**Background**

Machine builders who wind paper, film and foil must shift an unwind or rewind stand sideways, so that the running web keeps its line. A supplier of web-guiding equipment wants an electric linear actuator to sell to them as a ready unit. It is pinned between the machine frame and the stand. The stand's level rails carry its weight.

**Goals**

- Stroke 300 mm, with 650 N push and pull at 25 mm/s and peaks of 980 N.
- Positioning within 0.1 mm, with small corrections all day.
- An absolute 0 to 10 V position signal at switch-on, without a homing run.
- Regreasing in place, and end switches that clip on anywhere along the stroke without drilling.
- Later strokes of 125 and 200 mm, with as few changed pieces as possible.
- Works cost below 600 euros at 400 a year.

**Constraints**

- Both pins are 12 mm, between cheeks 16 mm apart that reach 15 mm from the pin's centre. They may be out of line by 5 degrees.
- Pin distance at most 600 mm when retracted.
- At most 100 mm wide and 170 mm high across the rod.
- At most 8 kg, so that one fitter can hold it in place.
- Supply 24 V, 5 A. The controller stands in a cabinet, can drive any common small motor, and connects through one plug.
- Ambient -10 to 60 °C, IP40.
- The position need not hold with the power off.
- The maker is a machine shop with a small assembly bench. It has 5,000 euros for tooling, which rules out moulds and casting dies, and one fitter must be able to build the unit with hand tools.

The designer's answer:

**What the stand asks of the rod**

The load is a thrust along the rod, equal both ways. Rated output is small: 650 N x 0.025 m/s = 16 W. With a spherical eye at each end, the only steady side load is the actuator's own weight. The worst axial case is a stall against a jammed stand or an end stop, so the metal is sized for what the motor can produce and not just for the 980 N peak.

**Motor above the rod, not behind it**

A motor in line with the screw needs no belt, but it is too long. From the thrust bearings to the front pin takes 443 mm. Shaft and coupling (24), motor (77), sensor and wiring (67) and rear eye (29) bring that to 640 mm, against 600 allowed. With the motor above, the pins stand 536 mm apart.

Two gears could join the shafts. At 74.85 mm centres and a ratio of 28:22 the larger would be 84 mm across, in a housing 60 mm wide. A toothed belt spans the distance with pulleys of 22 and 28 teeth.

**Thrust from a small motor**

At a 5 mm lead, 650 N needs 650 x 0.005 / 2π = 0.52 N m at the screw. Friction brings this to an estimated 0.72 N m, or 0.58 N m at the motor after the belt. A sliding screw of the same lead, at 35% efficiency, would ask 0.52 / 0.35 x 22/28 = 1.17 N m. The chosen motor gives about 1.0 N m at the 382 rpm that 25 mm/s requires. So it is a 16 x 5 ball screw. It can be driven backwards, which the brief allows.

A servomotor would also do the work, but a two-phase NEMA 23 stepper positions without an encoder, and the cost aim settles it. One full step moves the rod 5/200 x 22/28 = 0.02 mm. The 980 N peak takes an estimated 0.83 N m.

A stall at 1.4 N m pulls the belt with 1.4 / 0.0175 = 80 N. The belt is set to 43 N a strand, 86 N on the shaft, acting 16.5 mm from the motor's face. That is 1.42 N m on the motor's bearings, close to what such motors accept, so tension is set with a spring balance. The motor maker's limit must confirm it before release, with the tension that warming adds.

**The path of the thrust**

Without friction, a stall would give 1.4 x 28/22 x 2π / 0.005 = 2.2 kN. With the stand jammed, it runs from the front eye through adapter, rod, nut carrier (in a pull only), ball nut, screw, bearings, housing and cover to the rear eye.

Two 12 x 28 x 8 angular-contact bearings stand back to back in the drive housing. When the rod pulls, they bear on a lip. When it pushes, they bear on a steel retainer with four M4 screws, 550 N each at a stall. The locknut preloads the inner rings through the screw's pulley. The retainer must never land on the pocket floor before it clamps, so the seat is 15.3 mm deep for a nominal 16 mm pair. That depth needs its own gauge.

The rod is stainless tube, 27.96 mm outside and 20 mm inside. Its thinnest place, a thread relief, has 131 mm² and sees 17 MPa at a stall.

**Keeping side load off the ball nut**

The rod slides in a PTFE-lined bush in the front cap. A PTFE guide ring on the nut carrier runs in the tube's honed 45 mm bore. At full stroke their centres are still 62.6 mm apart, because the carrier's skirt passes over the bearing boss when retracted. The bush then carries an estimated 130 N, or 130 / (28 x 15) = 0.3 MPa.

Two acetal pads in keyways stop the nut from turning. An acetal bush centres the screw's tip inside the rod.

Rubber rings stop the carrier 1 mm beyond each end of the stroke. Behind them 1.5 mm remains before metal meets. A stall should squeeze a ring by about 1 mm, which is still to be tested.

**Position at switch-on**

The stroke takes 60 screw turns, or 76.4 motor turns. Gears of 10 and 80 teeth reduce these to 9.55 turns of a ten-turn potentiometer behind the motor. The wheel slips on its hub at 0.06 N m, so a wrong setting cannot break the potentiometer's stops, and a run to both bumpers brings the stroke back within its ten turns. The 302 mm between the bumpers take 9.61 of them, so the signal may then sit up to 0.39 V, or 12 mm of stroke, from where it was, and the controller must read in both ends anew.

With the same gears, a stroke of 125 mm would turn the potentiometer only 3.98 times and span about 4 V. Each shorter stroke therefore has its own pair, again with 90 teeth in all, so that the centres stay at 18 mm: 14 and 76 teeth give 9.38 turns over 200 mm, 20 and 70 give 9.09 over 125 mm. From bumper to bumper they take 9.47 and 9.24 turns, so after a slip the signal may sit up to 0.53 and 0.76 V from where it was.

This costs less than a scale along the rod, but it reads the motor. A broken belt does not show in the signal. Whether the controller can notice it from the web's edge is still to be asked of the buyer.

**Heat and wiring**

A stepper draws current even at rest. A finned aluminium sleeve therefore surrounds it, with heat paste in the 0.4 mm gap. Nineteen grooves give about 2.2 times the surface of a plain cylinder. Four M4 screws from the belt side pass through slots and the motor's flange into this sleeve, so motor and sleeve slide together by 1 mm each way to tension the belt.

Seven leads run from one socket to a small board that joins motor and potentiometer. Keyed plugs prevent a swap, and no lead crosses a moving joint.

**Making 400 a year**

The tooling budget rules out a die-cast housing, so drive housing, rear cover and front cap are milled from 6061. The tube is a 6063 extrusion with seven T-slots for switches. A magnet in the carrier passes behind a side slot. Tube metal is about 1,570 mm² x 368 mm, or 1.6 kg. Steel would add 3 kg and break the 8 kg limit.

The finned sleeve is extruded for its lobed bore, then turned. Rod, adapter, carrier, retainer, pulleys, slip hub and motor cap are lathe work. The pulley teeth are milled, and the small sensor gears are hobbed. Acetal pads are milled and the tip bush turned. The sensor bracket and the rubber bumpers are laser-cut. Motor, ball screw, bearings, belt, guide elements, potentiometer, socket and rod ends are catalogue parts.

**Building and servicing it**

Bearings and retainer go into the drive housing first. Screw, carrier and rod enter as one group, followed by pulley and locknut. Then come tube and front cap, motor and fins, belt, and rear cover. Sensor, board, motor cap and eyes finish the unit.

At full stroke a plug under the tube lines up with a hole in the carrier, and a needle gun greases the nut there. The rear cover carries the rear eye, so belt work means taking the actuator off its rear pin.

**Check against the brief**

- Stroke: met, 300 mm plus 1 mm at each end.
- 650 N at 25 mm/s, and 980 N peak: to be tested. Estimated 0.58 and 0.83 N m against 1.0.
- Positioning within 0.1 mm: to be tested. A step is 0.02 mm, and the pads' play in the keyways adds about 0.015 mm.
- Small corrections all day: not shown. The life of ball nut, thrust bearings and potentiometer under short strokes has to be worked out, and how often a long stroke must spread the grease.
- Absolute signal: met, 9.55 of 10 turns.
- Greasing in place: met, as port and carrier hole both stand 80 + 300 + 20 = 400 mm from the rear face at full stroke. Clip-on switches: they fit without drilling; that the magnet trips them is to be tested.
- Shorter strokes: met, with five changed pieces: tube, rod, screw and the two sensor gears. If only the first three changed, the signal at 125 mm would span only about 4 V; with its own gears it spans 9.1 V, and 9.4 V at 200 mm.
- Pins: met, 12 mm bore and 16 mm ball. At 5 degrees the head's edge swings to 7.3 mm from the middle, inside the cheeks at 8 mm.
- Pin distance: met, 536 mm.
- Section: met, 86 mm wide and 152.4 mm high, or 153.4 mm with the motor at its highest.
- Mass: to be tested, estimated 6.6 kg.
- Supply: to be tested, estimated 40 W of the 120 W available. One plug: met.
- IP40: to be tested. The vent and the gap at the fins are 0.5 mm.
- -10 to 60 °C: to be tested, above all the motor's heat at 60 °C.
- Works cost and tooling: not costed. Both stay open until they are added up against 600 and 5,000 euros. The stepper, the catalogue parts and having only two extruded profiles serve them.
- Hand assembly: to be tested on the first units.

Without power, only friction and the motor's small detent torque resist the stand.

design.py (build123d, millimetres) builds the pieces and their assembly, and ends with product, the parts list, where each made piece names the folder of its shop programs. Its other words: bodies: what moves as one, the first standing still; joins: how the copies of a body hold; joints: a tree, each at 0 in the pose drawn; holds_by: the pair that keeps a setting, or hand, or load; flexible: thin and springy; stops: copies that meet at the end of a range; couples: gears, screws, belts and cables; cables: drawn only; order: each copy with the way it comes from, and how far; show: about six seconds of the product at work; stands: false if it is held, hung or bolted down; mounted: what a wall, door or bench holds; part_of: the larger machine; carries: the load of its use; yearly: how many are made in a year; spec: the ratings, loads, sizes and flows of such a product; turn: leaves its place by turning; drives: what moves each axis; tools: tool points with their payload; unit: two parts of one bought reducer or screw; tolerances: datums, sizes and fits that matter, by piece. Part 1 of 2:

FILE: design.py
"""Electric rod actuator for web guiding: stepper, toothed belt, 16 x 5 ball screw, 650 N, 300 mm stroke.

Each piece is built with its z along the rod, its y upward. Sizes that end in _X are stations along the rod, from the rear face.
"""
import math

from build123d import *


# Layout
STROKE, THRUST = 300, 650  # mm and N; the series also has strokes of 125 and 200
EXTENDED = 26
OVERRUN = 1  # from each end of the working stroke to its bumper
WIDTH, HEIGHT = 60, 145
ROD_Z = 34.5
COVER_T, HOUSING_T, CAP_T = 25, 45, 25
TUBE_X = COVER_T + HOUSING_T
FRONT_X = 163 + STROKE
CAP_X = FRONT_X - CAP_T
TUBE_L = CAP_X - TUBE_X
HOUSING_BEVEL, CAP_BEVEL = 2, 1
THREAD_EDGE, LEAD_IN, SMALL_EDGE = 1, 0.5, 0.3

# Metric threads: pitch and clearance hole; ISO 4762 heads: diameter and key; ISO 10642 head of M4
PITCH = {2.5: 0.45, 3: 0.5, 4: 0.7, 5: 0.8, 6: 1, 12: 1.75}
CLEAR = {3: 3.4, 4: 4.5, 5: 5.5, 6: 6.6}
CAP_HEAD = {4: (7, 3), 5: (8.5, 4), 6: (10, 5)}
COUNTERSINK_D = 8.96
FINE_PITCH = 1.5
COUNTERBORE_D, HEAD_RECESS = 10.5, 6.5

# Belt drive, HTD 5M; the belt's length sets the centres
BELT_PITCH, BELT_TEETH, MOTOR_TEETH, SCREW_TEETH = 5, 55, 22, 28
BELT_X, BELT_W, BELT_BACK, PITCH_LINE, BELT_PLAY = 49, 9, 1.7, 0.57, 0.5  # the belt runs over the motor's shaft
MOTOR_PITCH_R, SCREW_PITCH_R = (BELT_PITCH * teeth / (2 * math.pi) for teeth in (MOTOR_TEETH, SCREW_TEETH))
STRANDS = BELT_PITCH * (BELT_TEETH - (MOTOR_TEETH + SCREW_TEETH) / 2)
CENTRES = round(STRANDS / 2 - (SCREW_PITCH_R - MOTOR_PITCH_R) ** 2 / STRANDS, 2)
MOTOR_Z = ROD_Z + CENTRES
TEETH_W, GROOVE_R, GROOVE_DEPTH, TOOTH_TIP_R = 11, 1.6, 2.2, 0.45
MOTOR_FLANGE_D, MOTOR_FLANGE_T, PULLEY_RIM, PULLEY_RECESS_D = 38, 1.5, 2.5, 26
SCREW_FLANGE_D, SCREW_FLANGE_T, PULLEY_NOSE_D = 47, 1, 19
SLEEVE_D, SLEEVE_L, SLEEVE_NUT, SLEEVE_AF = 16, 12.5, 5, 17
KEY_X, KEY_W, KEY_L, KEY_SEAT, KEY_WAY = 53, 4, 10, 2.5, 1.8  # DIN 6885
MOTOR_PULLEY_X, SCREW_PULLEY_X = BELT_X - BELT_PLAY, BELT_X + BELT_W + BELT_PLAY

# Profile tube
TUBE_R, TIE_SQUARE = 3, 47
SLOT_W, SLOT_SPACING = 5.4, 26
SLOT_LIP, SLOT_ROOM, SLOT_DEPTH, PROFILE_R = 1.6, 8, 5, 0.5
TUBE_BORE, KEYWAY_W, KEYWAY_R, TIE_THREAD = 45, 8.5, 25.5, 19  # the bore is honed: it guides the carrier and centres both ends
SPIGOT_D, REAR_SPIGOT, FRONT_SPIGOT = 44.96, 6, 4
BOSS_D, BUMPER_D, BUMPER_BORE, BUMPER_T = 34, 42, 34.2, 3

# Thrust bearings, 7001
BEARING_BORE, BEARING_D, BEARING_W, INNER_RING_D = 12, 28, 8, 17
LIP_X, LIP_T, LIP_BORE = 80, 2.5, 24
BEARING_X = LIP_X - 2 * BEARING_W
RETAINER_D, RETAINER_T, RETAINER_PCD, CLAMP_GAP = 48, 3.5, 36, 0.7  # the narrowest matched pair of ISO 492 still stands proud of its seat
RETAINER_X = BEARING_X - RETAINER_T
PULLEY_BACK = BEARING_X - SCREW_PULLEY_X
LOCKNUT_T, JOURNAL_THREAD, JOURNAL_END = 6, 12, 3
LOCKNUT_X = SCREW_PULLEY_X - TEETH_W - LOCKNUT_T

# Drive housing and rear cover
POCKET_W, POCKET_TOP, POCKET_R = 50, 25.5, 9
POCKET_DEPTH = BEARING_X + CLAMP_GAP - COVER_T
TIE_SEAT, TENSION_TRAVEL, PILOT_SLOT_W = 40.5, 1, 38.2
COVER_SCREW_SPACING, COVER_SCREW_EDGE = 14, 5
COVER_THREAD, RETAINER_THREAD = 14, 7
DOWEL_D, DOWEL_L, DOWEL_OFFSET, DOWEL_SEAT, DOWEL_SLIP, DOWEL_SLOT_L = 4, 16, 15, 3.98, 4.05, 6
COVER_POCKET_FROM, COVER_POCKET_DEPTH = 20, 17
VENT_AT, VENT_L, VENT_W, VENT_DEPTH = (15.5, -23), 10.5, 4.5, 0.5
MIDDLE = HEIGHT / 2 - ROD_Z
EDGE_ROWS = (COVER_SCREW_EDGE - ROD_Z, HEIGHT - COVER_SCREW_EDGE - ROD_Z)
COVER_HOLES = [(side * COVER_SCREW_SPACING / 2, y) for y in EDGE_ROWS for side in (-1, 1)]
DOWEL_HOLES = [(DOWEL_OFFSET, y) for y in EDGE_ROWS]

# Stepper, NEMA 23
MOTOR_W, MOTOR_SQUARE, MOTOR_FLANGE, MOTOR_FLAT = 56.4, 47.14, 5, 35
MOTOR_L, MOTOR_R, MOTOR_PILOT_D, MOTOR_PILOT_H = 77, 4, 38.1, 1.6
SHAFT_D, SHAFT_FRONT, SHAFT_REAR, SHAFT_FLAT = 8, 24, 10, 0.5
ROTOR_D, ROTOR_L, OUTLET_W, OUTLET_H, OUTLET_L = 38, 50, 10, 4.6, 8
MOTOR_BACK_X = TUBE_X + MOTOR_L

# Ball screw, nut and carrier
SCREW_D, LEAD, TRACK_PCD, TRACK_R, TRACK_RUNOUT = 16, 5, 16.6, 1.65, 4
SCREW_KEY, TIP_X, TIP_D, TIP_L = 5, CAP_X - 8, 10, 14
TIP_BUSH_D, TIP_BUSH_BORE, TIP_BUSH_L = 19.5, 10.1, 10
CLIP_GROOVE_D, CLIP_GROOVE, CLIP_D, CLIP_T, CLIP_PLAY = 8, 1.05, 16, 1, 0.2  # DIN 6799
NUT_D, NUT_L, NUT_NOSE, NUT_THREAD = 32.5, 30, 12, 26
CARRIER_X = TUBE_X + REAR_SPIGOT + BUMPER_T + OVERRUN
CARRIER_SHOULDER = CAP_X - FRONT_SPIGOT - BUMPER_T - OVERRUN - STROKE - CARRIER_X
CARRIER_D, CARRIER_L, CARRIER_BORE, CARRIER_PILOT = 44, 59.5, 32.7, 3  # its nose stays clear of the rod bush with the bumper squeezed by a stall
SKIRT_BORE, SKIRT_L = 35, 5  # the skirt runs over the bearing boss, so that the guide ring stands far from the bush
NUT_SEAT = SKIRT_L + NUT_L
GUIDE_D, GUIDE_GROOVE_D, GUIDE_GROOVE, GUIDE_W, GUIDE_AT, GUIDE_GAP = 44.96, 40, 9.7, 9.5, 2, 2  # ISO 10766
PAD_W, PAD_L, PAD_H, PAD_FLOOR, PAD_AT, PAD_GRIP = 8, 32, 5.5, 19.3, 31, 0.08  # the pads take torque only and stand clear of the keyways' floors
MAGNET_D, MAGNET_T, MAGNET_POCKET, MAGNET_AT, LOCK_AT = 6, 3, 3.5, 43, 41
CARRIER_TURN = 45
DOWNWARD, MAGNET_TURN = 270 - CARRIER_TURN, -26 - CARRIER_TURN  # the magnet faces a side slot, which is open along the whole stroke
GREASE_D, GREASE_CONE, GREASE_GROOVE, GREASE_AT = 2, 4, 4, SKIRT_L + NUT_L / 2
PORT_X = CARRIER_X + STROKE + GREASE_AT  # under the tube, in line with the carrier's grease hole at full stroke

# Rod, front cap and eyes
ROD_SIZE, ROD_D, ROD_PROUD = 28, 27.96, 15
ROD_BORE, ROD_THREAD_L, RELIEF_L, RELIEF_DEPTH = 20, 10, 2.5, 1.1
ADAPTER_HEAD, ADAPTER_AF = 10, 24
ADAPTER_THREAD, ADAPTER_SHANK, ROD_TAP_L = 22, 16, 19
ROD_X = CARRIER_X + NUT_SEAT + NUT_NOSE
ADAPTER_X = FRONT_X + ROD_PROUD - ADAPTER_HEAD
ROD_L = ADAPTER_X - ROD_X
CAP_BORE = 29
CAP_RECESS, BUSH_SEAT, BUSH_GRIP, BUSH_L = 4, 32, 0.04, 15  # ISO 3547
WIPER_D, WIPER_L, WIPER_GRIP = 36, 4.5, 0.45
EYE_REACH, EYE_D, EYE_W, EYE_NECK, EYE_SHANK, EYE_THREAD = 29, 30, 12, 18, 54, 12
BALL_D, BALL_W, BALL_BORE, RACE_D, EYE_TILT = 22.2, 16, 12, 24, 13  # the ball of ISO 12240-4, series K
JAM_AF, JAM_T = 19, 10  # DIN 934 M12

# Finned housing, motor cap and socket
FINS_X, MOTOR_END_X, LID_T = TUBE_X + MOTOR_FLANGE, 214, 3
FINS_D, FIN_COUNT, FIN_PITCH, FIN_GAP, FIRST_FIN, FIN_EDGE_R = 86, 19, 6.25, 3, 6, 0.8
FINS_ROOT_D, COLLAR_D, COLLAR_L = 76, 80, 4.5
LID_X = MOTOR_END_X - LID_T
FINS_L = LID_X - FINS_X
JACKET_PLAY, CHANNEL_W, CHANNEL_Y, MOTOR_THREAD = 0.4, 12, 34, 11
JACKET_W, JACKET_R = MOTOR_W + 2 * JACKET_PLAY, MOTOR_R + JACKET_PLAY
CHAMBER_X, CHAMBER_D, POST_THREAD = 153, 72, 7
LID_PCD = 79
LID_THREAD, LID_SPIGOT_D, LID_SPIGOT_BORE, LID_SPIGOT = 6, 71.8, 66, 3
SOCKET_BASE_D, SOCKET_BASE, SOCKET_NOSE_D, SOCKET_L, SOCKET_PIN_PCD = 30, 7.5, 21, 17, 9
SOCKET_SCREW_R, SOCKET_SCREW_TURN, SOCKET_SCREW_SEAT = 12.5, 135, 5.5
SOCKET_SCREW_AT = tuple(SOCKET_SCREW_R * f(math.radians(SOCKET_SCREW_TURN)) for f in (math.cos, math.sin))
SOCKET_THREAD, SOCKET_HOLE, SOCKET_BACK, SOCKET_CUP, SOCKET_NUT_AF, SOCKET_NUT_T = 20, 20.3, 9, 3, 24, 4

# Position sensor and connection board
MODULE, SHIFT, PINION_PLAY, WHEEL_PLAY = 0.4, 0.4, 0.01, 0.1
PINION_TEETH, WHEEL_TEETH = {125: (20, 70), 200: (14, 76), 300: (10, 80)}[STROKE]  # each stroke takes nine to ten turns of the potentiometer, at the same centres
GEAR_CENTRES = MODULE * (PINION_TEETH + WHEEL_TEETH) / 2
PINION_X = MOTOR_BACK_X + 1
PINION_HUB_D, PINION_HUB, PINION_SOCKET, PINION_NECK_D, PINION_NECK, PINION_W = 15, 10.5, 9.5, 3.2, 7, 4
HUB_X, HUB_D, HUB_COLLAR, HUB_SEAT_D, HUB_L, SET_SCREW_AT = 159, 15, 6.5, 9.96, 12.5, 3
WHEEL_BORE, WHEEL_W = 10, 2.5
SPRING_D, SPRING_BORE, SPRING_T, SPRING_FITTED, SPRING_PRESS = 18.8, 10.2, 0.25, 0.5, 0.2  # drawn SPRING_PRESS higher than it sits
HUB_GROOVE = HUB_COLLAR + SPRING_FITTED + WHEEL_W
POT_D, POT_L, POT_THREAD, POT_BUSH, POT_SHAFT_D, POT_SHAFT, POT_FLAT = 22.2, 19, 9, 8, 6, 20, 7
POT_DRUM_D, POT_DRUM_L = 15, 14
POT_NUT_AF, POT_NUT_T, POT_LUG, POT_LUGS = 12, 2.5, 3, [(5, y) for y in (-4, 0, 4)]
POST_SQUARE, LONG_POST, SHORT_POST, POST_AF, POST_STUD = 42, 25, 6, 5.5, 5
BRACKET_D, BRACKET_T, BRACKET_WINDOW, POT_HOLE, MESH_TRAVEL = 70, 2, 14, 9.2, 0.8
BOARD_D, BOARD_T, BOARD_HOLE = 68, 1.6, 3.2
NOTCH_W, NOTCH_Y, NOTCH_R, POT_NOTCH_W = 20, 25, 3, 26
BRACKET_X = CHAMBER_X + LONG_POST
POT_X = BRACKET_X + BRACKET_T
BOARD_X = POT_X + SHORT_POST
PLUG_PITCH, PLUG_W, PLUG_H, PLUG_GRIP, HEADER_H, HEADER_WALL = 2.5, 4.1, 9.8, 0.04, 7, 0.8  # JST XH
VH_PITCH, VH_W, VH_OFFSET, VH_WAFER, VH_POST_D, VH_POST_H, VH_LOCK_T, VH_LOCK_H, VH_H = 3.96, 6.8, 1.4, 3.2, 1.14, 10.9, 1.7, 9.4, 16.5  # JST VH
VH_HOLE, VH_TAIL = 1.7, 3.7
SOCKET_PLUG, MOTOR_PLUG, SENSOR_PLUG = (-24.5, 12), (-6, 19.5), (19, 0)  # pin 1 of each
SOCKET_PLUG_TURN = -90

UP = (Align.CENTER, Align.CENTER, Align.MIN)
DOWN = (Align.CENTER, Align.CENTER, Align.MAX)


def square(side, y=0):
    return [(i * side / 2, y + j * side / 2) for i, j in ((1, 1), (-1, 1), (-1, -1), (1, -1))]


def ring_of(pcd, count=4):
    return [(pcd / 2 * math.cos(2 * math.pi * k / count), pcd / 2 * math.sin(2 * math.pi * k / count)) for k in range(count)]


def core(d):
    """Tap drill of a coarse thread."""
    return d - PITCH[d]


def drilled_depth(d, thread):
    """Depth of the full diameter under a blind thread."""
    return thread + 3 * PITCH[d]


def rims(part, d, *levels):
    """The full circles of that diameter at these heights."""
    circles = part.edges().filter_by(GeomType.CIRCLE).filter_by(lambda e: e.is_closed)
    return [e for e in circles if abs(2 * e.radius - d) < 1e-4 and any(abs(e.arc_center.Z - z) < 1e-4 and abs(e.center().Z - z) < 1e-4 for z in levels)]


def half_section(*points):
    """A sketch to revolve about z, from its corners (diameter, z)."""
    with BuildSketch(Plane.XZ) as section:
        with BuildLine():
            Polyline([(d / 2, z) for d, z in points], close=True)
        make_face()
    return section.sketch


def radial(r, z, turn=0):
    """A place whose z points outward, along x turned so far about the axis."""
    return Rot(0, 0, turn) * Pos(r, 0, z) * Rot(0, 90, 0)


def hexagon(across_flats, z=0):
    with BuildSketch(Plane.XY.offset(z)) as outline:
        RegularPolygon(across_flats / 2, 6, major_radius=False)
    return outline.sketch


def housing_outline():
    with BuildSketch() as outline:
        with Locations((0, MIDDLE)):
            Rectangle(WIDTH, HEIGHT)
        chamfer(outline.vertices(), HOUSING_BEVEL)
    return outline.sketch


# ---------------------------------------------------------------- Body

def make_drive_housing():
    lip, spigot_end = LIP_X - COVER_T, HOUSING_T + REAR_SPIGOT
    with BuildPart() as housing:
        extrude(housing_outline(), HOUSING_T)
        Cylinder(SPIGOT_D / 2, spigot_end, align=UP)
        Cylinder(BOSS_D / 2, lip + LIP_T, align=UP)
        with BuildSketch():  # belt pocket, with room for the heads of the motor's screws
            Circle(POCKET_W / 2)
            with Locations((0, CENTRES / 2)):
                Rectangle(POCKET_W, CENTRES)
            with Locations((0, CENTRES)):
                RectangleRounded(POCKET_W, 2 * POCKET_TOP, POCKET_R)
            with Locations(square(MOTOR_SQUARE, CENTRES)):
                Circle(COUNTERBORE_D / 2)
        extrude(amount=POCKET_DEPTH, mode=Mode.SUBTRACT)
        with BuildSketch():  # NEMA 23 pilot and screws, slotted to tension the belt
            with Locations((0, CENTRES)):
                SlotCenterToCenter(2 * TENSION_TRAVEL, PILOT_SLOT_W, rotation=90)
            with Locations(square(MOTOR_SQUARE, CENTRES)):
                SlotCenterToCenter(2 * TENSION_TRAVEL, CLEAR[4], rotation=90)
        extrude(amount=HOUSING_T, mode=Mode.SUBTRACT)
        with Locations(-Plane.XY):
            CounterBoreHole(LIP_BORE / 2, BEARING_D / 2, lip)
        with Locations(square(TIE_SQUARE)):
            Cylinder(COUNTERBORE_D / 2, TIE_SEAT, align=UP, mode=Mode.SUBTRACT)
            Hole(CLEAR[6] / 2)
        with Locations(COVER_HOLES):
            Hole(5 / 2, COVER_THREAD)
            Hole(core(5) / 2, drilled_depth(5, COVER_THREAD))
        with Locations(DOWEL_HOLES):
            Hole(DOWEL_SEAT / 2, DOWEL_L / 2)
            Hole(DOWEL_D / 2 - 0.1, DOWEL_L / 2 + 1)
        with Locations([(x, y, POCKET_DEPTH) for x, y in ring_of(RETAINER_PCD)]):
            Cylinder(4 / 2, RETAINER_THREAD, align=UP, mode=Mode.SUBTRACT)
            Cylinder(core(4) / 2, drilled_depth(4, RETAINER_THREAD), align=UP, mode=Mode.SUBTRACT)
        with BuildSketch(Plane.XY.offset(HOUSING_T)):  # the tube breathes from a keyway into a lower T-slot, through a gap under IP40's 1 mm
            with Locations(VENT_AT):
                SlotOverall(VENT_L, VENT_W, rotation=90)
        extrude(amount=-VENT_DEPTH, mode=Mode.SUBTRACT)
        chamfer(rims(housing, BEARING_D, POCKET_DEPTH) + rims(housing, SPIGOT_D, spigot_end) + rims(housing, BOSS_D, lip + LIP_T), LEAD_IN)
    return housing.part


def make_rear_cover():
    pocket_top = CENTRES + POCKET_TOP
    with BuildPart() as cover:
        extrude(housing_outline(), COVER_T)
        with BuildSketch(Plane.XY.offset(COVER_T)):
            with Locations((0, (COVER_POCKET_FROM + pocket_top) / 2)):
                RectangleRounded(POCKET_W, pocket_top - COVER_POCKET_FROM, POCKET_R)
        extrude(amount=-COVER_POCKET_DEPTH, mode=Mode.SUBTRACT)
        with BuildSketch():  # notches for the screw heads, open to the edge
            with Locations([(x, y + math.copysign(COVER_SCREW_EDGE, y)) for x, y in COVER_HOLES]):
                SlotCenterToCenter(2 * COVER_SCREW_EDGE, COUNTERBORE_D, rotation=90)
        extrude(amount=HEAD_RECESS, mode=Mode.SUBTRACT)
        Hole(EYE_THREAD / 2)
        with Locations(COVER_HOLES):
            Hole(CLEAR[5] / 2)
        with Locations((*DOWEL_HOLES[0], COVER_T)):  # the dowel by the eye locates the cover
            Hole(DOWEL_SLIP / 2, DOWEL_L / 2 + 1)
            Hole(DOWEL_D / 2 - 0.1, DOWEL_L / 2 + 2)
        with BuildSketch(Plane.XY.offset(COVER_T)):
            with Locations(DOWEL_HOLES[1]):
                SlotOverall(DOWEL_SLOT_L, DOWEL_SLIP, rotation=90)
        extrude(amount=-DOWEL_L / 2 - 1, mode=Mode.SUBTRACT)
        joint_face = cover.faces().sort_by(Axis.Z)[-1]
        chamfer([edge for wire in joint_face.inner_wires() if abs(wire.bounding_box().size.X - DOWEL_SLIP) < 1e-3 for edge in wire.edges()], SMALL_EDGE)
    return cover.part


def tube_section(bore=TUBE_BORE):
    with BuildSketch() as section:
        RectangleRounded(WIDTH, WIDTH, TUBE_R)
        top = [Pos(0, WIDTH / 2)]
        others = [Rot(0, 0, turn) * Pos(side * SLOT_SPACING / 2, WIDTH / 2) for turn in (90, 180, 270) for side in (-1, 1)]
        with Locations(top + others):  # T-slots, which take magnetic switches
            Rectangle(SLOT_W, 2 * SLOT_LIP + 1, mode=Mode.SUBTRACT)
            with Locations((0, -(SLOT_LIP + SLOT_DEPTH) / 2)):
                RectangleRounded(SLOT_ROOM, SLOT_DEPTH - SLOT_LIP, PROFILE_R, mode=Mode.SUBTRACT)
        Circle(bore / 2, mode=Mode.SUBTRACT)
        for turn in (45, 135):  # keyways: two for the guide pads, two let the air past the carrier
            RectangleRounded(2 * KEYWAY_R, KEYWAY_W, PROFILE_R, rotation=turn, mode=Mode.SUBTRACT)
        with Locations(square(TIE_SQUARE)):
            Circle(core(6) / 2, mode=Mode.SUBTRACT)
    return section.sketch


def make_profile_tube():
    with BuildPart() as tube:
        extrude(tube_section(), TUBE_L)
        with Locations([(x, y, z) for x, y in square(TIE_SQUARE) for z in (0, TUBE_L)]):
            Hole(6 / 2, TIE_THREAD)
        with Locations(Plane.XY, -Plane.XY.offset(TUBE_L)):  # lead-ins for the guide ring and the spigots
            Cone(TUBE_BORE / 2 + LEAD_IN, TUBE_BORE / 2 - LEAD_IN, 2 * LEAD_IN, align=UP, mode=Mode.SUBTRACT)
        with Locations(Plane((0, -WIDTH / 2, PORT_X - TUBE_X), z_dir=(0, -1, 0))):  # grease port
            CounterSinkHole(4 / 2, COUNTERSINK_D / 2, WIDTH / 4, 90)
    return tube.part


def make_front_cap():
    with BuildPart() as cap:
        with BuildSketch() as outline:
            Rectangle(WIDTH, WIDTH)
            chamfer(outline.vertices(), CAP_BEVEL)
        extrude(amount=CAP_T)
        Cylinder(SPIGOT_D / 2, FRONT_SPIGOT, align=DOWN)
        with Locations(-Plane.XY.offset(-FRONT_SPIGOT)):
            CounterBoreHole(BUSH_SEAT / 2, SKIRT_BORE / 2, FRONT_SPIGOT + CAP_RECESS, FRONT_SPIGOT + CAP_RECESS + BUSH_L)
        with Locations((0, 0, CAP_RECESS + BUSH_L)):  # groove for the wiper
            Cylinder(WIPER_D / 2, WIPER_L, align=UP, mode=Mode.SUBTRACT)
        Hole(CAP_BORE / 2)
        with Locations([(x, y, CAP_T) for x, y in square(TIE_SQUARE)]):
            CounterBoreHole(CLEAR[6] / 2, COUNTERBORE_D / 2, HEAD_RECESS)
        chamfer(rims(cap, SPIGOT_D, -FRONT_SPIGOT) + rims(cap, BUSH_SEAT, CAP_RECESS), LEAD_IN)
    return cap.part


def make_bumper():
    with BuildPart() as bumper:
        Cylinder(BUMPER_D / 2, BUMPER_T, align=UP)
        Hole(BUMPER_BORE / 2)
    return bumper.part


def make_bearing_retainer():
    with BuildPart() as retainer:
        Cylinder(RETAINER_D / 2, RETAINER_T, align=UP)
        Hole(LIP_BORE / 2)
        chamfer(rims(retainer, RETAINER_D, 0, RETAINER_T), SMALL_EDGE)
        with Locations([(x, y, RETAINER_T) for x, y in ring_of(RETAINER_PCD)]):  # the heads lie flush under the pulley's flange
            CounterSinkHole(CLEAR[4] / 2, COUNTERSINK_D / 2, counter_sink_angle=90)
    return retainer.part


# ---------------------------------------------------------------- Screw and rod

def make_tip_bush():
    with BuildPart() as bush:
        Cylinder(TIP_BUSH_D / 2, TIP_BUSH_L, align=UP)
        Hole(TIP_BUSH_BORE / 2)
        chamfer(bush.edges().filter_by(GeomType.CIRCLE), LEAD_IN)
    return bush.part


def make_nut_carrier():
    with BuildPart() as carrier:
        revolve(half_section((SKIRT_BORE, 0), (CARRIER_D, 0), (CARRIER_D, GUIDE_AT), (GUIDE_GROOVE_D, GUIDE_AT), (GUIDE_GROOVE_D, GUIDE_AT + GUIDE_GROOVE),
                             (CARRIER_D, GUIDE_AT + GUIDE_GROOVE), (CARRIER_D, CARRIER_SHOULDER), (BOSS_D, CARRIER_SHOULDER), (BOSS_D, CARRIER_L),
                             (ROD_SIZE, CARRIER_L), (ROD_SIZE, CARRIER_L - CARRIER_PILOT), (NUT_THREAD, CARRIER_L - CARRIER_PILOT), (NUT_THREAD, NUT_SEAT),
                             (CARRIER_BORE, NUT_SEAT), (CARRIER_BORE, SKIRT_L), (SKIRT_BORE, SKIRT_L)), Axis.Z)
        chamfer(rims(carrier, CARRIER_D, 0, CARRIER_SHOULDER) + rims(carrier, BOSS_D, CARRIER_L)
                + rims(carrier, CARRIER_BORE, SKIRT_L) + rims(carrier, ROD_SIZE, CARRIER_L), LEAD_IN)
        for turn in (0, 180):  # pockets for the guide pads
            with BuildSketch(Plane.YZ.rotated((0, 0, turn)).offset(PAD_FLOOR)):
                with Locations((0, PAD_AT)):
                    SlotOverall(PAD_L, PAD_W, rotation=90)
            extrude(amount=PAD_H, mode=Mode.SUBTRACT)
        with Locations(radial(CARRIER_D / 2, MAGNET_AT, MAGNET_TURN)):
            Hole(MAGNET_D / 2 + 0.05, MAGNET_POCKET)
        with Locations(radial(CARRIER_D / 2, LOCK_AT, DOWNWARD)):
            Hole(4 / 2, CARRIER_D / 4)
        with Locations(radial(CARRIER_D / 2, GREASE_AT, DOWNWARD)):  # a grease gun's needle seats in the cone and feeds the nut's groove
            CounterSinkHole(GREASE_D / 2, GREASE_CONE / 2, CARRIER_D / 4, 90)
    return carrier.part


def make_guide_pad():
    with BuildPart() as pad:
        with BuildSketch():
            SlotOverall(PAD_L, PAD_W + PAD_GRIP)
        extrude(amount=PAD_H)
        chamfer(pad.edges().group_by(Axis.Z)[0] + pad.edges().group_by(Axis.Z)[-1], LEAD_IN)
    return pad.part


def make_thrust_rod():
    with BuildPart() as rod:
        root = NUT_THREAD - 2 * RELIEF_DEPTH
        revolve(half_section((ROD_BORE, 0), (NUT_THREAD, 0), (NUT_THREAD, ROD_THREAD_L - RELIEF_L), (root, ROD_THREAD_L - RELIEF_L),
                             (root, ROD_THREAD_L), (ROD_D, ROD_THREAD_L), (ROD_D, ROD_L), (ROD_BORE, ROD_L)), Axis.Z)
        with Locations((0, 0, ROD_L)):
            Hole(ADAPTER_THREAD / 2, ROD_TAP_L)
            Hole((ADAPTER_THREAD - FINE_PITCH) / 2, ROD_TAP_L + 3 * FINE_PITCH)
        chamfer(rims(rod, NUT_THREAD, 0), THREAD_EDGE)
        chamfer(rims(rod, ROD_D, ROD_THREAD_L, ROD_L) + rims(rod, ROD_BORE, 0), LEAD_IN)
    return rod.part


def make_rod_adapter():
    with BuildPart() as adapter:
        root = ADAPTER_THREAD - 2 * RELIEF_DEPTH
        revolve(half_section((0, -ADAPTER_SHANK), (ADAPTER_THREAD, -ADAPTER_SHANK), (ADAPTER_THREAD, -RELIEF_L), (root, -RELIEF_L), (root, 0),
                             (ROD_D, 0), (ROD_D, ADAPTER_HEAD), (0, ADAPTER_HEAD)), Axis.Z)
        chamfer(rims(adapter, ADAPTER_THREAD, -ADAPTER_SHANK) + rims(adapter, ROD_D, ADAPTER_HEAD), THREAD_EDGE)
        Hole(EYE_THREAD / 2)
        with GridLocations(ADAPTER_AF + ROD_SIZE, 0, 2, 1):  # spanner flats
            Box(ROD_SIZE, ROD_SIZE, ADAPTER_HEAD, align=UP, mode=Mode.SUBTRACT)
    return adapter.part


# ---------------------------------------------------------------- Belt drive

def pulley_radius(teeth):
    return BELT_PITCH * teeth / (2 * math.pi) - PITCH_LINE


def pulley_teeth(count):
    radius = pulley_radius(count)
    with BuildSketch() as teeth:
        Circle(radius)
        with PolarLocations(radius - GROOVE_DEPTH + GROOVE_R, count):
            Circle(GROOVE_R, mode=Mode.SUBTRACT)
        fillet([v for v in teeth.vertices() if math.hypot(v.X, v.Y) > radius - 1e-4], TOOTH_TIP_R)
    return teeth.sketch


def make_screw_pulley():
    """The locknut clamps it, and through its nose the bearings' inner rings, against the screw's shoulder."""
    with BuildPart() as pulley:
        extrude(pulley_teeth(SCREW_TEETH), TEETH_W)
        Cylinder(SCREW_FLANGE_D / 2, SCREW_FLANGE_T, align=DOWN)
        Cylinder(PULLEY_NOSE_D / 2, PULLEY_BACK, align=DOWN)
        Hole(BEARING_BORE / 2)
        chamfer(rims(pulley, BEARING_BORE, TEETH_W, -PULLEY_BACK) + rims(pulley, SCREW_FLANGE_D, 0) + rims(pulley, PULLEY_NOSE_D, -PULLEY_BACK), SMALL_EDGE)
        with BuildSketch(Plane.XY.offset(-PULLEY_BACK)):
            Rectangle(BEARING_BORE / 2 + KEY_WAY, KEY_W, align=(Align.MIN, Align.CENTER))
        extrude(amount=PULLEY_BACK + TEETH_W, mode=Mode.SUBTRACT)
    return pulley.part


def make_motor_pulley():
    back = MOTOR_FLANGE_T + PULLEY_RIM
    with BuildPart() as pulley:
        extrude(pulley_teeth(MOTOR_TEETH), TEETH_W)
        Cylinder(MOTOR_FLANGE_D / 2, back, align=DOWN)
        with Locations(-Plane.XY.offset(-back)):  # recess for the sleeve's nut, which faces the rear cover
            CounterBoreHole(SLEEVE_D / 2, PULLEY_RECESS_D / 2, PULLEY_RIM)
        chamfer(rims(pulley, SLEEVE_D, TEETH_W, -MOTOR_FLANGE_T) + rims(pulley, MOTOR_FLANGE_D, 0, -back), SMALL_EDGE)
    return pulley.part


# ---------------------------------------------------------------- Motor housing and sensor

def jacket_outline():
    """The extruded bore: heat paste fills the gap round the motor's flats, and four lobes fill its corners."""
    with BuildSketch() as outline:
        Rectangle(JACKET_W, JACKET_W)
        with Locations(square(MOTOR_FLAT + 2 * JACKET_PLAY + MOTOR_W)):
            RectangleRounded(MOTOR_W, MOTOR_W, MOTOR_R - JACKET_PLAY, mode=Mode.SUBTRACT)
        Rectangle(CHANNEL_W, CHANNEL_Y, align=(Align.CENTER, Align.MIN))  # channel for the motor's lead outlet
        fillet([v for v in outline.vertices() if max(abs(v.X), abs(v.Y)) > JACKET_W / 2 - 1e-4], PROFILE_R)
    return outline.sketch


def make_finned_housing():
    """Its lobes sit on the motor's flange, at z = 0, and take the motor's screws."""
    floor = CHAMBER_X - FINS_X
    with BuildPart() as fins:
        with BuildSketch(Plane.XZ) as section:
            Rectangle(FINS_D / 2, FINS_L, align=Align.MIN)
            with Locations([(FINS_ROOT_D / 2, FIRST_FIN + k * FIN_PITCH) for k in range(FIN_COUNT)]):
                Rectangle(FINS_D, FIN_GAP, align=Align.MIN, mode=Mode.SUBTRACT)
            fillet(section.vertices().group_by(Axis.X)[-1].sort_by(Axis.Y)[:-1], FIN_EDGE_R)
        revolve(axis=Axis.Z)
        Cylinder(COLLAR_D / 2, COLLAR_L, align=DOWN)  # the collar closes the channel to the drive housing, within IP40's 1 mm
        with BuildSketch():  # recess for the motor's flange
            RectangleRounded(JACKET_W, JACKET_W, JACKET_R)
        extrude(amount=-COLLAR_L, mode=Mode.SUBTRACT)
        chamfer(fins.faces().sort_by(Axis.Z)[0].edges(), SMALL_EDGE)
        extrude(jacket_outline(), FINS_L, both=True, mode=Mode.SUBTRACT)
        with Locations((0, 0, FINS_L)):
            Hole(CHAMBER_D / 2, FINS_L - floor)
        chamfer(rims(fins, CHAMBER_D, FINS_L), LEAD_IN)
        with Locations(square(MOTOR_SQUARE)):
            Cylinder(4 / 2, MOTOR_THREAD, align=UP, mode=Mode.SUBTRACT)
            Cylinder(core(4) / 2, drilled_depth(4, MOTOR_THREAD), align=UP, mode=Mode.SUBTRACT)
        with Locations([(x, y, floor) for x, y in square(POST_SQUARE)]):
            Hole(3 / 2, POST_THREAD)
            Hole(core(3) / 2, drilled_depth(3, POST_THREAD))
        with Locations([(x, y, FINS_L) for x, y in ring_of(LID_PCD)]):
            Hole(3 / 2, LID_THREAD)
            Hole(core(3) / 2, drilled_depth(3, LID_THREAD))
    return fins.part


def make_motor_cap():
    with BuildPart() as lid:
        Cylinder(FINS_D / 2, LID_T, align=UP)
        with BuildSketch():
            Circle(LID_SPIGOT_D / 2)
            Circle(LID_SPIGOT_BORE / 2, mode=Mode.SUBTRACT)
        extrude(amount=-LID_SPIGOT)
        chamfer(rims(lid, FINS_D, LID_T) + rims(lid, LID_SPIGOT_D, -LID_SPIGOT), LEAD_IN)
        Hole(SOCKET_HOLE / 2)
        with Locations(SOCKET_SCREW_AT):  # this screw keeps the socket from turning
            Hole(2.5 / 2)
        with Locations(ring_of(LID_PCD)):
            Hole(CLEAR[3] / 2)
    return lid.part


def tip_diameter(teeth, shift):
    return MODULE * (teeth + 2 + 2 * shift)


def gear_outline(teeth, shift, backlash, z):
    """Involute teeth of 20 degrees, one of them on +x."""
    pressure = math.radians(20)
    base, tip, root = MODULE * teeth / 2 * math.cos(pressure), tip_diameter(teeth, shift) / 2, MODULE * (teeth / 2 - 1.25 + shift)
    half = (math.pi / 2 + 2 * shift * math.tan(pressure) - backlash / MODULE) / teeth + math.tan(pressure) - pressure
    start = max(base, root)
    flank = [(r, half - math.tan(a := math.acos(base / r)) + a) for r in (start, (start + tip) / 2, tip)]
    with BuildSketch(Plane.XY.offset(z)) as outline:
        with BuildLine():
            for k in range(teeth):
                def spot(r, angle):
                    return r * math.cos(angle + 2 * math.pi * k / teeth), r * math.sin(angle + 2 * math.pi * k / teeth)
                ThreePointArc([spot(r, -a) for r, a in flank])
                Line(spot(tip, -flank[2][1]), spot(tip, flank[2][1]))
                ThreePointArc([spot(r, a) for r, a in flank])
                gap = flank[0][1], 2 * math.pi / teeth - flank[0][1]
                floor = [spot(root, a) for a in gap] if root < start else []
                Polyline(spot(start, gap[0]), *floor, spot(start, gap[1]))
        make_face()
    return outline.sketch


def make_sensor_pinion():
    with BuildPart() as pinion:
        Cylinder(PINION_HUB_D / 2, PINION_HUB, align=UP)
        Cylinder(PINION_NECK_D / 2, PINION_HUB + PINION_NECK, align=UP)  # the neck lets the hob run out
        extrude(gear_outline(PINION_TEETH, SHIFT, PINION_PLAY, PINION_HUB + PINION_NECK), PINION_W, dir=(0, 0, 1))
        Hole(SHAFT_D / 2, PINION_SOCKET)
        chamfer(rims(pinion, SHAFT_D, 0) + rims(pinion, PINION_HUB_D, 0, PINION_HUB), SMALL_EDGE)
        with Locations(radial(PINION_HUB_D / 2, SET_SCREW_AT)):
            Hole(3 / 2, PINION_HUB_D / 2)
    return pinion.part


def make_slip_hub():
    """A disc spring presses the wheel against a clip with 24 N: it slips at 0.06 N m, ten times the potentiometer's drag and an eighth of what its stops bear."""
    with BuildPart() as hub:
        revolve(half_section((POT_SHAFT_D, 0), (HUB_D, 0), (HUB_D, HUB_COLLAR), (HUB_SEAT_D, HUB_COLLAR), (HUB_SEAT_D, HUB_GROOVE), (CLIP_GROOVE_D, HUB_GROOVE),
                             (CLIP_GROOVE_D, HUB_GROOVE + CLIP_GROOVE), (HUB_SEAT_D, HUB_GROOVE + CLIP_GROOVE), (HUB_SEAT_D, HUB_L), (POT_SHAFT_D, HUB_L)), Axis.Z)
        chamfer(rims(hub, POT_SHAFT_D, 0, HUB_L) + rims(hub, HUB_D, 0) + rims(hub, HUB_SEAT_D, HUB_L), SMALL_EDGE)
        with Locations(radial(HUB_D / 2, SET_SCREW_AT)):
            Hole(3 / 2, HUB_D / 2)
    return hub.part


def make_sensor_wheel():
    with BuildPart() as wheel:
        extrude(gear_outline(WHEEL_TEETH, -SHIFT, WHEEL_PLAY, 0), WHEEL_W, dir=(0, 0, 1))
        Hole(WHEEL_BORE / 2)
        chamfer(rims(wheel, WHEEL_BORE, 0, WHEEL_W), SMALL_EDGE)
    return wheel.part


def disc_outline(d, round_pot=False):
    """Bracket and board are discs with a notch for the motor's leads."""
    with BuildSketch() as outline:
        Circle(d / 2)
        with Locations((0, NOTCH_Y + d / 2)):
            RectangleRounded(NOTCH_W, d, NOTCH_R, mode=Mode.SUBTRACT)
        if round_pot:
            with Locations((0, -GEAR_CENTRES - d / 2)):
                SlotCenterToCenter(d, POT_NOTCH_W, rotation=90, mode=Mode.SUBTRACT)
        fillet([v for v in outline.vertices() if math.hypot(v.X, v.Y) > d / 2 - 1e-4 and abs(v.Y) > 1], 1)
    return outline.sketch


def bracket_outline():
    with BuildSketch() as outline:
        add(disc_outline(BRACKET_D))
        with Locations(square(POST_SQUARE)):  # it slides in these slots to set the mesh
            SlotCenterToCenter(2 * MESH_TRAVEL, CLEAR[3], rotation=90, mode=Mode.SUBTRACT)
    return outline.sketch


def make_sensor_bracket():
    with BuildPart() as bracket:
        extrude(bracket_outline(), BRACKET_T)
        Hole(BRACKET_WINDOW / 2)  # for setting and greasing the mesh
        with Locations((0, -GEAR_CENTRES)):
            Hole(POT_HOLE / 2)
    return bracket.part


def make_connection_board():
    with BuildPart() as board:
        extrude(disc_outline(BOARD_D, round_pot=True), BOARD_T)
        with Locations(square(POST_SQUARE)):
            Hole(BOARD_HOLE / 2)
        for pin_1, turn, ways in ((SOCKET_PLUG, SOCKET_PLUG_TURN, 7), (MOTOR_PLUG, 0, 4)):  # the posts of the power headers
            with Locations(Pos(pin_1) * Rot(0, 0, turn)):
                with Locations([(k * VH_PITCH, 0) for k in range(ways)]):
                    Hole(VH_HOLE / 2)
    return board.part


# ---------------------------------------------------------------- Bought units

def make_stepper_stator():
    with BuildPart() as stator:
        with BuildSketch():
            RectangleRounded(MOTOR_W, MOTOR_W, MOTOR_R)
        extrude(amount=MOTOR_L)
        with BuildSketch(Plane.XY.offset(MOTOR_FLANGE)):  # the corners are cut away for the screws
            with Locations(square(MOTOR_FLAT + MOTOR_W)):
                RectangleRounded(MOTOR_W, MOTOR_W, MOTOR_R)
        extrude(amount=MOTOR_L, mode=Mode.SUBTRACT)
        Cylinder(MOTOR_PILOT_D / 2, MOTOR_PILOT_H, align=DOWN)
        with Locations((0, MOTOR_W / 2, MOTOR_L)):  # lead outlet on the side of the rear bell
            Box(OUTLET_W, OUTLET_H, OUTLET_L, align=(Align.CENTER, Align.MIN, Align.MAX))
        Hole(SHAFT_D / 2 + 0.01)
        with Locations((0, 0, MOTOR_L / 2)):
            Cylinder(ROTOR_D / 2 + 0.2, ROTOR_L + 0.1, mode=Mode.SUBTRACT)
        with Locations(square(MOTOR_SQUARE)):
            Hole(CLEAR[4] / 2)
    return stator.part


def make_stepper_rotor():
    with BuildPart() as rotor:
        with Locations((0, 0, -SHAFT_FRONT)):
            Cylinder(SHAFT_D / 2, SHAFT_FRONT + MOTOR_L + SHAFT_REAR, align=UP)
        chamfer(rotor.edges().filter_by(GeomType.CIRCLE), SMALL_EDGE)
        with Locations((0, 0, MOTOR_L / 2)):
            Cylinder(ROTOR_D / 2, ROTOR_L)
        with Locations((SHAFT_D - SHAFT_FLAT, 0, MOTOR_L + 1)):
            Box(SHAFT_D, SHAFT_D, SHAFT_REAR, align=UP, mode=Mode.SUBTRACT)
    return rotor.part


def make_ball_screw():
    """z = 0 at the bearing shoulder."""
    end, tip = LOCKNUT_X - JOURNAL_END - LIP_X, TIP_X - LIP_X
    groove = tip + TIP_BUSH_L + CLIP_PLAY
    with BuildPart() as track:  # one turn of the ball track
        with BuildSketch(Plane.XZ):
            with Locations((TRACK_PCD / 2, 0)):
                Circle(TRACK_R)
        sweep(path=Helix(LEAD, LEAD, TRACK_PCD / 2), is_frenet=True)
    with BuildPart() as screw:
        revolve(half_section((0, end), (BEARING_BORE, end), (BEARING_BORE, 0), (SCREW_D, 0), (SCREW_D, tip),
                             (TIP_D, tip), (TIP_D, groove), (CLIP_GROOVE_D, groove), (CLIP_GROOVE_D, groove + CLIP_GROOVE), (TIP_D, groove + CLIP_GROOVE),
                             (TIP_D, tip + TIP_L), (0, tip + TIP_L)), Axis.Z)
        chamfer(rims(screw, BEARING_BORE, end) + rims(screw, TIP_D, tip + TIP_L), LEAD_IN)
        with Locations([(0, 0, z) for z in range(TRACK_RUNOUT, tip + LEAD, LEAD)]):
            add(track.part, mode=Mode.SUBTRACT)
        extrude(hexagon(SCREW_KEY, end), SCREW_KEY, mode=Mode.SUBTRACT)  # a hexagon key holds the screw against the locknut
        with Locations(radial(BEARING_BORE / 2 - KEY_SEAT, KEY_X + KEY_L / 2 - LIP_X, 90)):
            add(make_key(), mode=Mode.SUBTRACT)
    return screw.part


def make_ball_nut():
    with BuildPart() as nut:
        Cylinder(NUT_D / 2, NUT_L, align=UP)
        Cylinder(NUT_THREAD / 2, NUT_L + NUT_NOSE, align=UP)
        chamfer(rims(nut, NUT_D, 0, NUT_L) + rims(nut, NUT_THREAD, NUT_L + NUT_NOSE), LEAD_IN)
        Hole(SCREW_D / 2 + 0.03)
        with PolarLocations(13, 2):  # for a pin spanner
            Hole(1.6, 4)
        near, far = (NUT_L - GREASE_GROOVE) / 2, (NUT_L + GREASE_GROOVE) / 2  # grease groove, and its hole to the balls
        revolve(half_section((NUT_D - 2, near), (NUT_D + 1, near), (NUT_D + 1, far), (NUT_D - 2, far)), Axis.Z, mode=Mode.SUBTRACT)
        with Locations(radial(NUT_D / 2, NUT_L / 2, 270)):
            Hole(GREASE_D / 2, NUT_D / 2)
    return nut.part


def make_guide_ring():
    with BuildPart() as ring:
        Cylinder(GUIDE_D / 2, GUIDE_W, align=UP)
        Hole(GUIDE_GROOVE_D / 2)
        chamfer(rims(ring, GUIDE_D, 0, GUIDE_W), SMALL_EDGE)
        Box(GUIDE_D, GUIDE_GAP, GUIDE_W, align=(Align.MIN, Align.CENTER, Align.MIN), mode=Mode.SUBTRACT)
    return ring.part


def make_rod_bush():
    with BuildPart() as bush:
        Cylinder((BUSH_SEAT + BUSH_GRIP) / 2, BUSH_L, align=UP)
        Hole(ROD_SIZE / 2)
        chamfer(bush.edges().filter_by(GeomType.CIRCLE), LEAD_IN)
    return bush.part


def make_inner_ring():
    with BuildPart() as ring:
        Cylinder(INNER_RING_D / 2, BEARING_W, align=UP)
        Hole(BEARING_BORE / 2)
        chamfer(rims(ring, BEARING_BORE, 0, BEARING_W), SMALL_EDGE)
    return ring.part


def make_outer_ring():
    with BuildPart() as ring:
        Cylinder(BEARING_D / 2, BEARING_W, align=UP)
        chamfer(ring.edges().filter_by(GeomType.CIRCLE), LEAD_IN)
        Hole(INNER_RING_D / 2 + 0.03)
        with Locations((0, 0, 0), (0, 0, BEARING_W)):  # the seals lie back
            Hole(LIP_BORE / 2 - 0.5, 0.5)
    return ring.part


def belt_loop(inset):
    """What the belt encloses, inset from its pitch line."""
    lean = math.asin((SCREW_PITCH_R - MOTOR_PITCH_R) / CENTRES)
    with BuildSketch() as loop:
        with BuildLine():
            low = CenterArc((0, 0), SCREW_PITCH_R - inset, 180 - math.degrees(lean), 180 + 2 * math.degrees(lean))
            high = CenterArc((0, CENTRES), MOTOR_PITCH_R - inset, math.degrees(lean), 180 - 2 * math.degrees(lean))
            Line(low @ 1, high @ 0)
            Line(high @ 1, low @ 0)
        make_face()
    return loop.sketch


def belt_teeth(inset):
    """Where the teeth stand, a pitch apart from the bottom of the screw's pulley up both sides."""
    lean = math.asin((SCREW_PITCH_R - MOTOR_PITCH_R) / CENTRES)
    wrap, span, places = SCREW_PITCH_R * (math.pi / 2 + lean), CENTRES * math.cos(lean), []
    for run in range(0, BELT_PITCH * BELT_TEETH // 2, BELT_PITCH):
        share = min(max((run - wrap) / span, 0), 1)
        radius = SCREW_PITCH_R + share * (MOTOR_PITCH_R - SCREW_PITCH_R) - inset
        angle = lean + min(run - wrap, 0) / SCREW_PITCH_R + max(run - wrap - span, 0) / MOTOR_PITCH_R
        places.append((radius * math.cos(angle), share * CENTRES + radius * math.sin(angle)))
    return places + [(-x, y) for x, y in places[1:]]


def make_belt():
    back, inside = belt_loop(PITCH_LINE - BELT_BACK), belt_loop(PITCH_LINE)
    with BuildPart() as belt:
        with BuildSketch():
            add(back)
            add(inside, mode=Mode.SUBTRACT)
            with Locations(belt_teeth(PITCH_LINE + GROOVE_DEPTH - GROOVE_R)):
                Circle(GROOVE_R - 0.1)
        extrude(amount=BELT_W)
    return belt.part


def make_sleeve():
    with BuildPart() as sleeve:
        Cylinder(SLEEVE_D / 2, SLEEVE_L, align=UP)
        extrude(hexagon(SLEEVE_AF), -SLEEVE_NUT)
        Hole(SHAFT_D / 2)
        chamfer(rims(sleeve, SLEEVE_D, SLEEVE_L), LEAD_IN)
        Box(SLEEVE_D, 0.8, SLEEVE_L, align=(Align.MIN, Align.CENTER, Align.MIN), mode=Mode.SUBTRACT)  # slit
    return sleeve.part


def make_wiper():
    """Drawn free: the rod spreads the lip."""
    lip = ROD_D - 2 * WIPER_GRIP
    with BuildPart() as wiper:
        revolve(half_section((WIPER_D, 0), (WIPER_D, WIPER_L), (lip, WIPER_L), (lip, WIPER_L - 1), (CAP_BORE, WIPER_L / 2), (CAP_BORE, 0)), Axis.Z)
    return wiper.part


def make_rod_end():
    """The ball's centre is the origin, its bore lies along x."""
    head, neck = EYE_D / 2, EYE_THREAD / 2 - 0.2
    slope = math.acos(head / math.hypot(neck, EYE_NECK)) - math.atan2(EYE_NECK, neck)
    with BuildPart() as eye:
        with BuildSketch(Plane.XZ):
            with BuildLine():
                shoulder = (head * math.cos(slope), head * math.sin(slope))
                ThreePointArc((0, head), (head, 0), shoulder)
                Polyline(shoulder, (neck, -EYE_NECK), (0, -EYE_NECK), (0, head))
            make_face()
        revolve(axis=Axis.Z, revolution_arc=360)
        Box(EYE_W, 2 * EYE_D, 2 * EYE_D, mode=Mode.INTERSECT)
        with BuildSketch():  # spherical race, and the swaged groove round it
            Circle(BALL_D / 2 + 0.03)
            with Locations([(side * EYE_W / 2, RACE_D / 2) for side in (-1, 1)]):
                Circle(0.5)
            split(bisect_by=Plane.ZX)
        revolve(axis=Axis.X, mode=Mode.SUBTRACT)
        with Locations((0, 0, -EYE_NECK)):
            Cylinder(EYE_THREAD / 2, EYE_SHANK - EYE_NECK, align=DOWN)
        chamfer(rims(eye, EYE_THREAD, -EYE_SHANK), THREAD_EDGE)
    return eye.part


def make_rod_end_ball():
    with BuildPart() as ball:
        with BuildSketch():
            Circle(BALL_D / 2)
            with Locations((0, BALL_BORE / 2)):
                Rectangle(BALL_W, BALL_D, align=(Align.CENTER, Align.MIN), mode=Mode.INTERSECT)
        revolve(axis=Axis.X)
        chamfer([e for e in ball.edges().filter_by(GeomType.CIRCLE) if abs(e.radius - BALL_BORE / 2) < 1e-4], SMALL_EDGE)
    return ball.part


def make_pot_body():
    with BuildPart() as pot:
        Cylinder(POT_D / 2, POT_L, align=UP)
        chamfer(rims(pot, POT_D, POT_L), 1)
        Cylinder(POT_THREAD / 2, POT_BUSH, align=DOWN)
        Hole(POT_SHAFT_D / 2 + 0.01, POT_BUSH)
        with Locations((0, 0, POT_L / 2)):
            Cylinder(POT_DRUM_D / 2 + 1, POT_DRUM_L + 0.1, mode=Mode.SUBTRACT)
        with Locations([(x, y, POT_L) for x, y in POT_LUGS]):
            Box(2, 1, POT_LUG, align=UP)
    return pot.part


def make_pot_shaft():
    with BuildPart() as shaft:
        with Locations((0, 0, POT_L / 2)):
            Cylinder(POT_DRUM_D / 2, POT_DRUM_L)
            Cylinder(POT_SHAFT_D / 2, POT_L / 2 + POT_SHAFT, align=DOWN)
        chamfer(rims(shaft, POT_SHAFT_D, -POT_SHAFT), SMALL_EDGE)
        with Locations((POT_SHAFT_D - SHAFT_FLAT, 0, -POT_SHAFT)):
            Box(POT_SHAFT_D, POT_SHAFT_D, POT_FLAT, align=UP, mode=Mode.SUBTRACT)
    return shaft.part

def make_disc_spring():
    """Its bore bears on the hub's collar, its rim on the wheel; the slots in its bore are left out"""
    high = SPRING_FITTED + SPRING_PRESS
    with BuildPart() as spring:
        revolve(half_section((SPRING_BORE, 0), (SPRING_D, high - SPRING_T), (SPRING_D, high), (SPRING_BORE, SPRING_T)), Axis.Z)
    return spring.part


def plug_outline(ways, wall, z):
    """Pin 1 is at the origin."""
    with BuildSketch(Plane.XY.offset(z)) as outline:
        with Locations(((ways - 1) * PLUG_PITCH / 2, -0.5)):
            Rectangle((ways - 1) * PLUG_PITCH + PLUG_W - HEADER_WALL + 2 * wall, PLUG_W + 2 * wall)
    return outline.sketch


def make_plug(ways, grip=PLUG_GRIP):
    with BuildPart() as plug:
        extrude(plug_outline(ways, grip / 2, 2), HEADER_H - 2)
        extrude(plug_outline(ways, HEADER_WALL, HEADER_H), PLUG_H - HEADER_H)
        with Locations([(k * PLUG_PITCH, PLUG_W / 2 - 0.5, 2) for k in (0, ways - 1)]):  # keys
            Box(1, 2 * HEADER_WALL, HEADER_H - 2, align=UP)
    return plug.part


def make_header(ways):
    with BuildPart() as header:
        extrude(plug_outline(ways, HEADER_WALL, 0), HEADER_H)
        add(make_plug(ways, grip=0), mode=Mode.SUBTRACT)
    return header.part


def make_power_header(ways):
    """Pin 1 is at the origin."""
    with BuildPart() as header:
        with Locations(((ways - 1) * VH_PITCH / 2, -VH_OFFSET)):
            Box(ways * VH_PITCH, VH_W, VH_WAFER, align=UP)
            with Locations((0, (VH_W + VH_LOCK_T) / 2)):  # the lock's wall lets the plug on one way only
                Box((ways - 0.5) * VH_PITCH, VH_LOCK_T, VH_LOCK_H, align=UP)
        with Locations([(k * VH_PITCH, 0, -VH_TAIL) for k in range(ways)]):
            Cylinder(VH_POST_D / 2, VH_TAIL + VH_POST_H, align=UP)
    return header.part


def make_power_plug(ways):
    with BuildPart() as plug:
        with Locations(((ways - 1) * VH_PITCH / 2, -VH_OFFSET, VH_WAFER)):
            Box(ways * VH_PITCH, VH_W, VH_H - VH_WAFER, align=UP)
        with Locations([(k * VH_PITCH, 0) for k in range(ways)]):
            Cylinder((VH_POST_D - PLUG_GRIP) / 2, VH_POST_H + 1, align=UP, mode=Mode.SUBTRACT)
    return plug.part


SOCKET_PINS = [*ring_of(SOCKET_PIN_PCD, 6), (0, 0)]


def make_socket():
    with BuildPart() as socket:
        Cylinder(SOCKET_BASE_D / 2, SOCKET_BASE, align=UP)
        fillet(rims(socket, SOCKET_BASE_D, SOCKET_BASE), 2.5)
        Cylinder(SOCKET_NOSE_D / 2, SOCKET_L, align=UP)
        chamfer(rims(socket, SOCKET_NOSE_D, SOCKET_L), 1)
        Cylinder(SOCKET_THREAD / 2, SOCKET_BACK, align=DOWN)
        with BuildSketch(Plane.XY.offset(SOCKET_L)):  # keyed mouth
            Circle(SOCKET_NOSE_D / 2 - 2.5)
            with Locations((0, SOCKET_NOSE_D / 2 - 2.5)):
                Rectangle(2, 2.5, mode=Mode.SUBTRACT)
        extrude(amount=SOCKET_BASE - SOCKET_L, mode=Mode.SUBTRACT)
        with Locations((*SOCKET_SCREW_AT, SOCKET_L)):  # scallop for the locking screw
            CounterBoreHole(2.7 / 2, 5.4 / 2, SOCKET_L - SOCKET_SCREW_SEAT, SOCKET_L)
        with Locations([(x, y, -SOCKET_BACK - SOCKET_CUP) for x, y in SOCKET_PINS]):
            Cylinder(0.9, SOCKET_CUP + SOCKET_BACK + SOCKET_L - 1, align=UP)
    return socket.part


# ---------------------------------------------------------------- Standard parts

def make_cap_screw(d, length):
    head, key = CAP_HEAD[d]
    with BuildPart() as screw:
        Cylinder(head / 2, d, align=UP)
        Cylinder(d / 2, length, align=DOWN)
        chamfer(rims(screw, head, d) + rims(screw, d, -length), d / 10)
        extrude(hexagon(key, d), -0.55 * d, mode=Mode.SUBTRACT)
    return screw.part


def make_washer_screw(d, length, washer=8, thick=0.5):
    """A cap screw with a captive washer, whose underside is the origin."""
    with BuildPart() as screw:
        Cylinder(washer / 2, thick, align=UP)
        with Locations((0, 0, thick)):
            add(make_cap_screw(d, length))
    return screw.part


def make_countersunk_screw(length, d=4, key=2.5):
    cone = (COUNTERSINK_D - d) / 2
    with BuildPart() as screw:
        revolve(half_section((0, 0), (COUNTERSINK_D, 0), (d, -cone), (d, -length), (0, -length)), Axis.Z)
        chamfer(rims(screw, d, -length), d / 10)
        extrude(hexagon(key), -0.44 * d, mode=Mode.SUBTRACT)
    return screw.part


def make_pan_screw(length, d=3, head=5.6, high=2.4):
    with BuildPart() as screw:
        Cylinder(head / 2, high, align=UP)
        fillet(rims(screw, head, high), 1.3)
        Cylinder(d / 2, length, align=DOWN)
        chamfer(rims(screw, d, -length), d / 10)
        with BuildSketch(Plane.XY.offset(high)):
            Rectangle(2.8, 0.7)
            Rectangle(0.7, 2.8)
        extrude(amount=-1.4, mode=Mode.SUBTRACT)
    return screw.part


def make_set_screw(d, length):
    with BuildPart() as screw:
        Cylinder(d / 2, length, align=DOWN)
        chamfer(rims(screw, d, -length), 0.12 * d)
        extrude(hexagon(d / 2), -0.5 * d, mode=Mode.SUBTRACT)
    return screw.part


def make_nut(d, across_flats, high):
    edge = across_flats * 0.06
    with BuildPart() as nut:
        extrude(hexagon(across_flats), high)
        revolve(half_section((d, 0), (across_flats, 0), (1.2 * across_flats, edge), (1.2 * across_flats, high - edge), (across_flats, high), (d, high)),
                Axis.Z, mode=Mode.INTERSECT)
    return nut.part


def make_standoff(length):
    with BuildPart() as post:
        extrude(hexagon(POST_AF), length)
        Cylinder(3 / 2, POST_STUD, align=DOWN)
        with Locations((0, 0, length)):
            Hole(3 / 2, POST_STUD)
    return post.part


def make_pin(d, length):
    with BuildPart() as pin:
        Cylinder(d / 2, length, align=UP)
        chamfer(pin.edges().filter_by(GeomType.CIRCLE), SMALL_EDGE)
    return pin.part


def make_key():
    with BuildPart() as key:
        with BuildSketch():
            SlotOverall(KEY_L, KEY_W)
        extrude(amount=KEY_W)
    return key.part


def make_clip():
    with BuildPart() as clip:
        with BuildSketch():
            Circle(CLIP_D / 2)
            Circle(CLIP_GROOVE_D / 2, mode=Mode.SUBTRACT)
            Rectangle(CLIP_D, 0.85 * CLIP_GROOVE_D, align=(Align.MIN, Align.CENTER), mode=Mode.SUBTRACT)
        extrude(amount=CLIP_T)
    return clip.part


# ---------------------------------------------------------------- Assembly

def forward(x, z=ROD_Z, at=(0, 0), turn=0):
    """A piece at station x with its z toward the front eye; at: across and up from the axis at height z."""
    return Location(Plane((x, at[0], z + at[1]), x_dir=(0, 1, 0), z_dir=(1, 0, 0))) * Rot(0, 0, turn)


def backward(x, z=ROD_Z, at=(0, 0), turn=0):
    return forward(x, z, at, turn) * Rot(0, 180, 0)


SENSOR_Z = MOTOR_Z - GEAR_CENTRES
REAR_EYE_X = -EYE_REACH
ROD_TIP_X = ADAPTER_X + ADAPTER_HEAD + EXTENDED
FRONT_EYE_X = ROD_TIP_X + EYE_REACH
BOARD_TOP = BOARD_X + BOARD_T

if __name__ == "__main__":
    m6x30, m6x20, m5x30, m4x20, m4x10 = make_cap_screw(6, 30), make_cap_screw(6, 20), make_cap_screw(5, 30), make_washer_screw(4, 20), make_countersunk_screw(10)
    m3x8, m3x6, gear_screw, clip = make_pan_screw(8), make_pan_screw(6), make_set_screw(3, 4), make_clip()
    inner_ring, outer_ring, bumper, pad, dowel = make_inner_ring(), make_outer_ring(), make_bumper(), make_guide_pad(), make_pin(DOWEL_D, DOWEL_L)
    rod_end, ball, jam_nut = make_rod_end(), make_rod_end_ball(), make_nut(EYE_THREAD, JAM_AF, JAM_T)
    long_post, short_post = make_standoff(LONG_POST), make_standoff(SHORT_POST)
    carrier = forward(CARRIER_X + EXTENDED, turn=CARRIER_TURN)
    pinion = forward(PINION_X, MOTOR_Z)
    hub = forward(HUB_X, SENSOR_Z)
    assembly = Compound(children=[
        forward(COVER_T) * make_drive_housing(),  # Drive housing-1
        forward(0) * make_rear_cover(),  # Rear cover-1
        forward(TUBE_X) * make_profile_tube(),  # Profile tube-1
        forward(CAP_X) * make_front_cap(),  # Front cap-1
        forward(CAP_X + CAP_RECESS) * make_rod_bush(),  # Rod bush-1
        forward(CAP_X + CAP_RECESS + BUSH_L) * make_wiper(),  # Wiper-1
        *[place * bumper for place in (forward(TUBE_X + REAR_SPIGOT), carrier * Pos(0, 0, CARRIER_SHOULDER))],  # Bumper
        forward(PORT_X) * radial(WIDTH / 2, 0, 270) * make_countersunk_screw(6),  # Grease plug-1
        *[forward(COVER_T - DOWEL_L / 2, at=p) * dowel for p in DOWEL_HOLES],  # Dowel
        *[backward(HEAD_RECESS, at=p) * m5x30 for p in COVER_HOLES],  # Cover screw
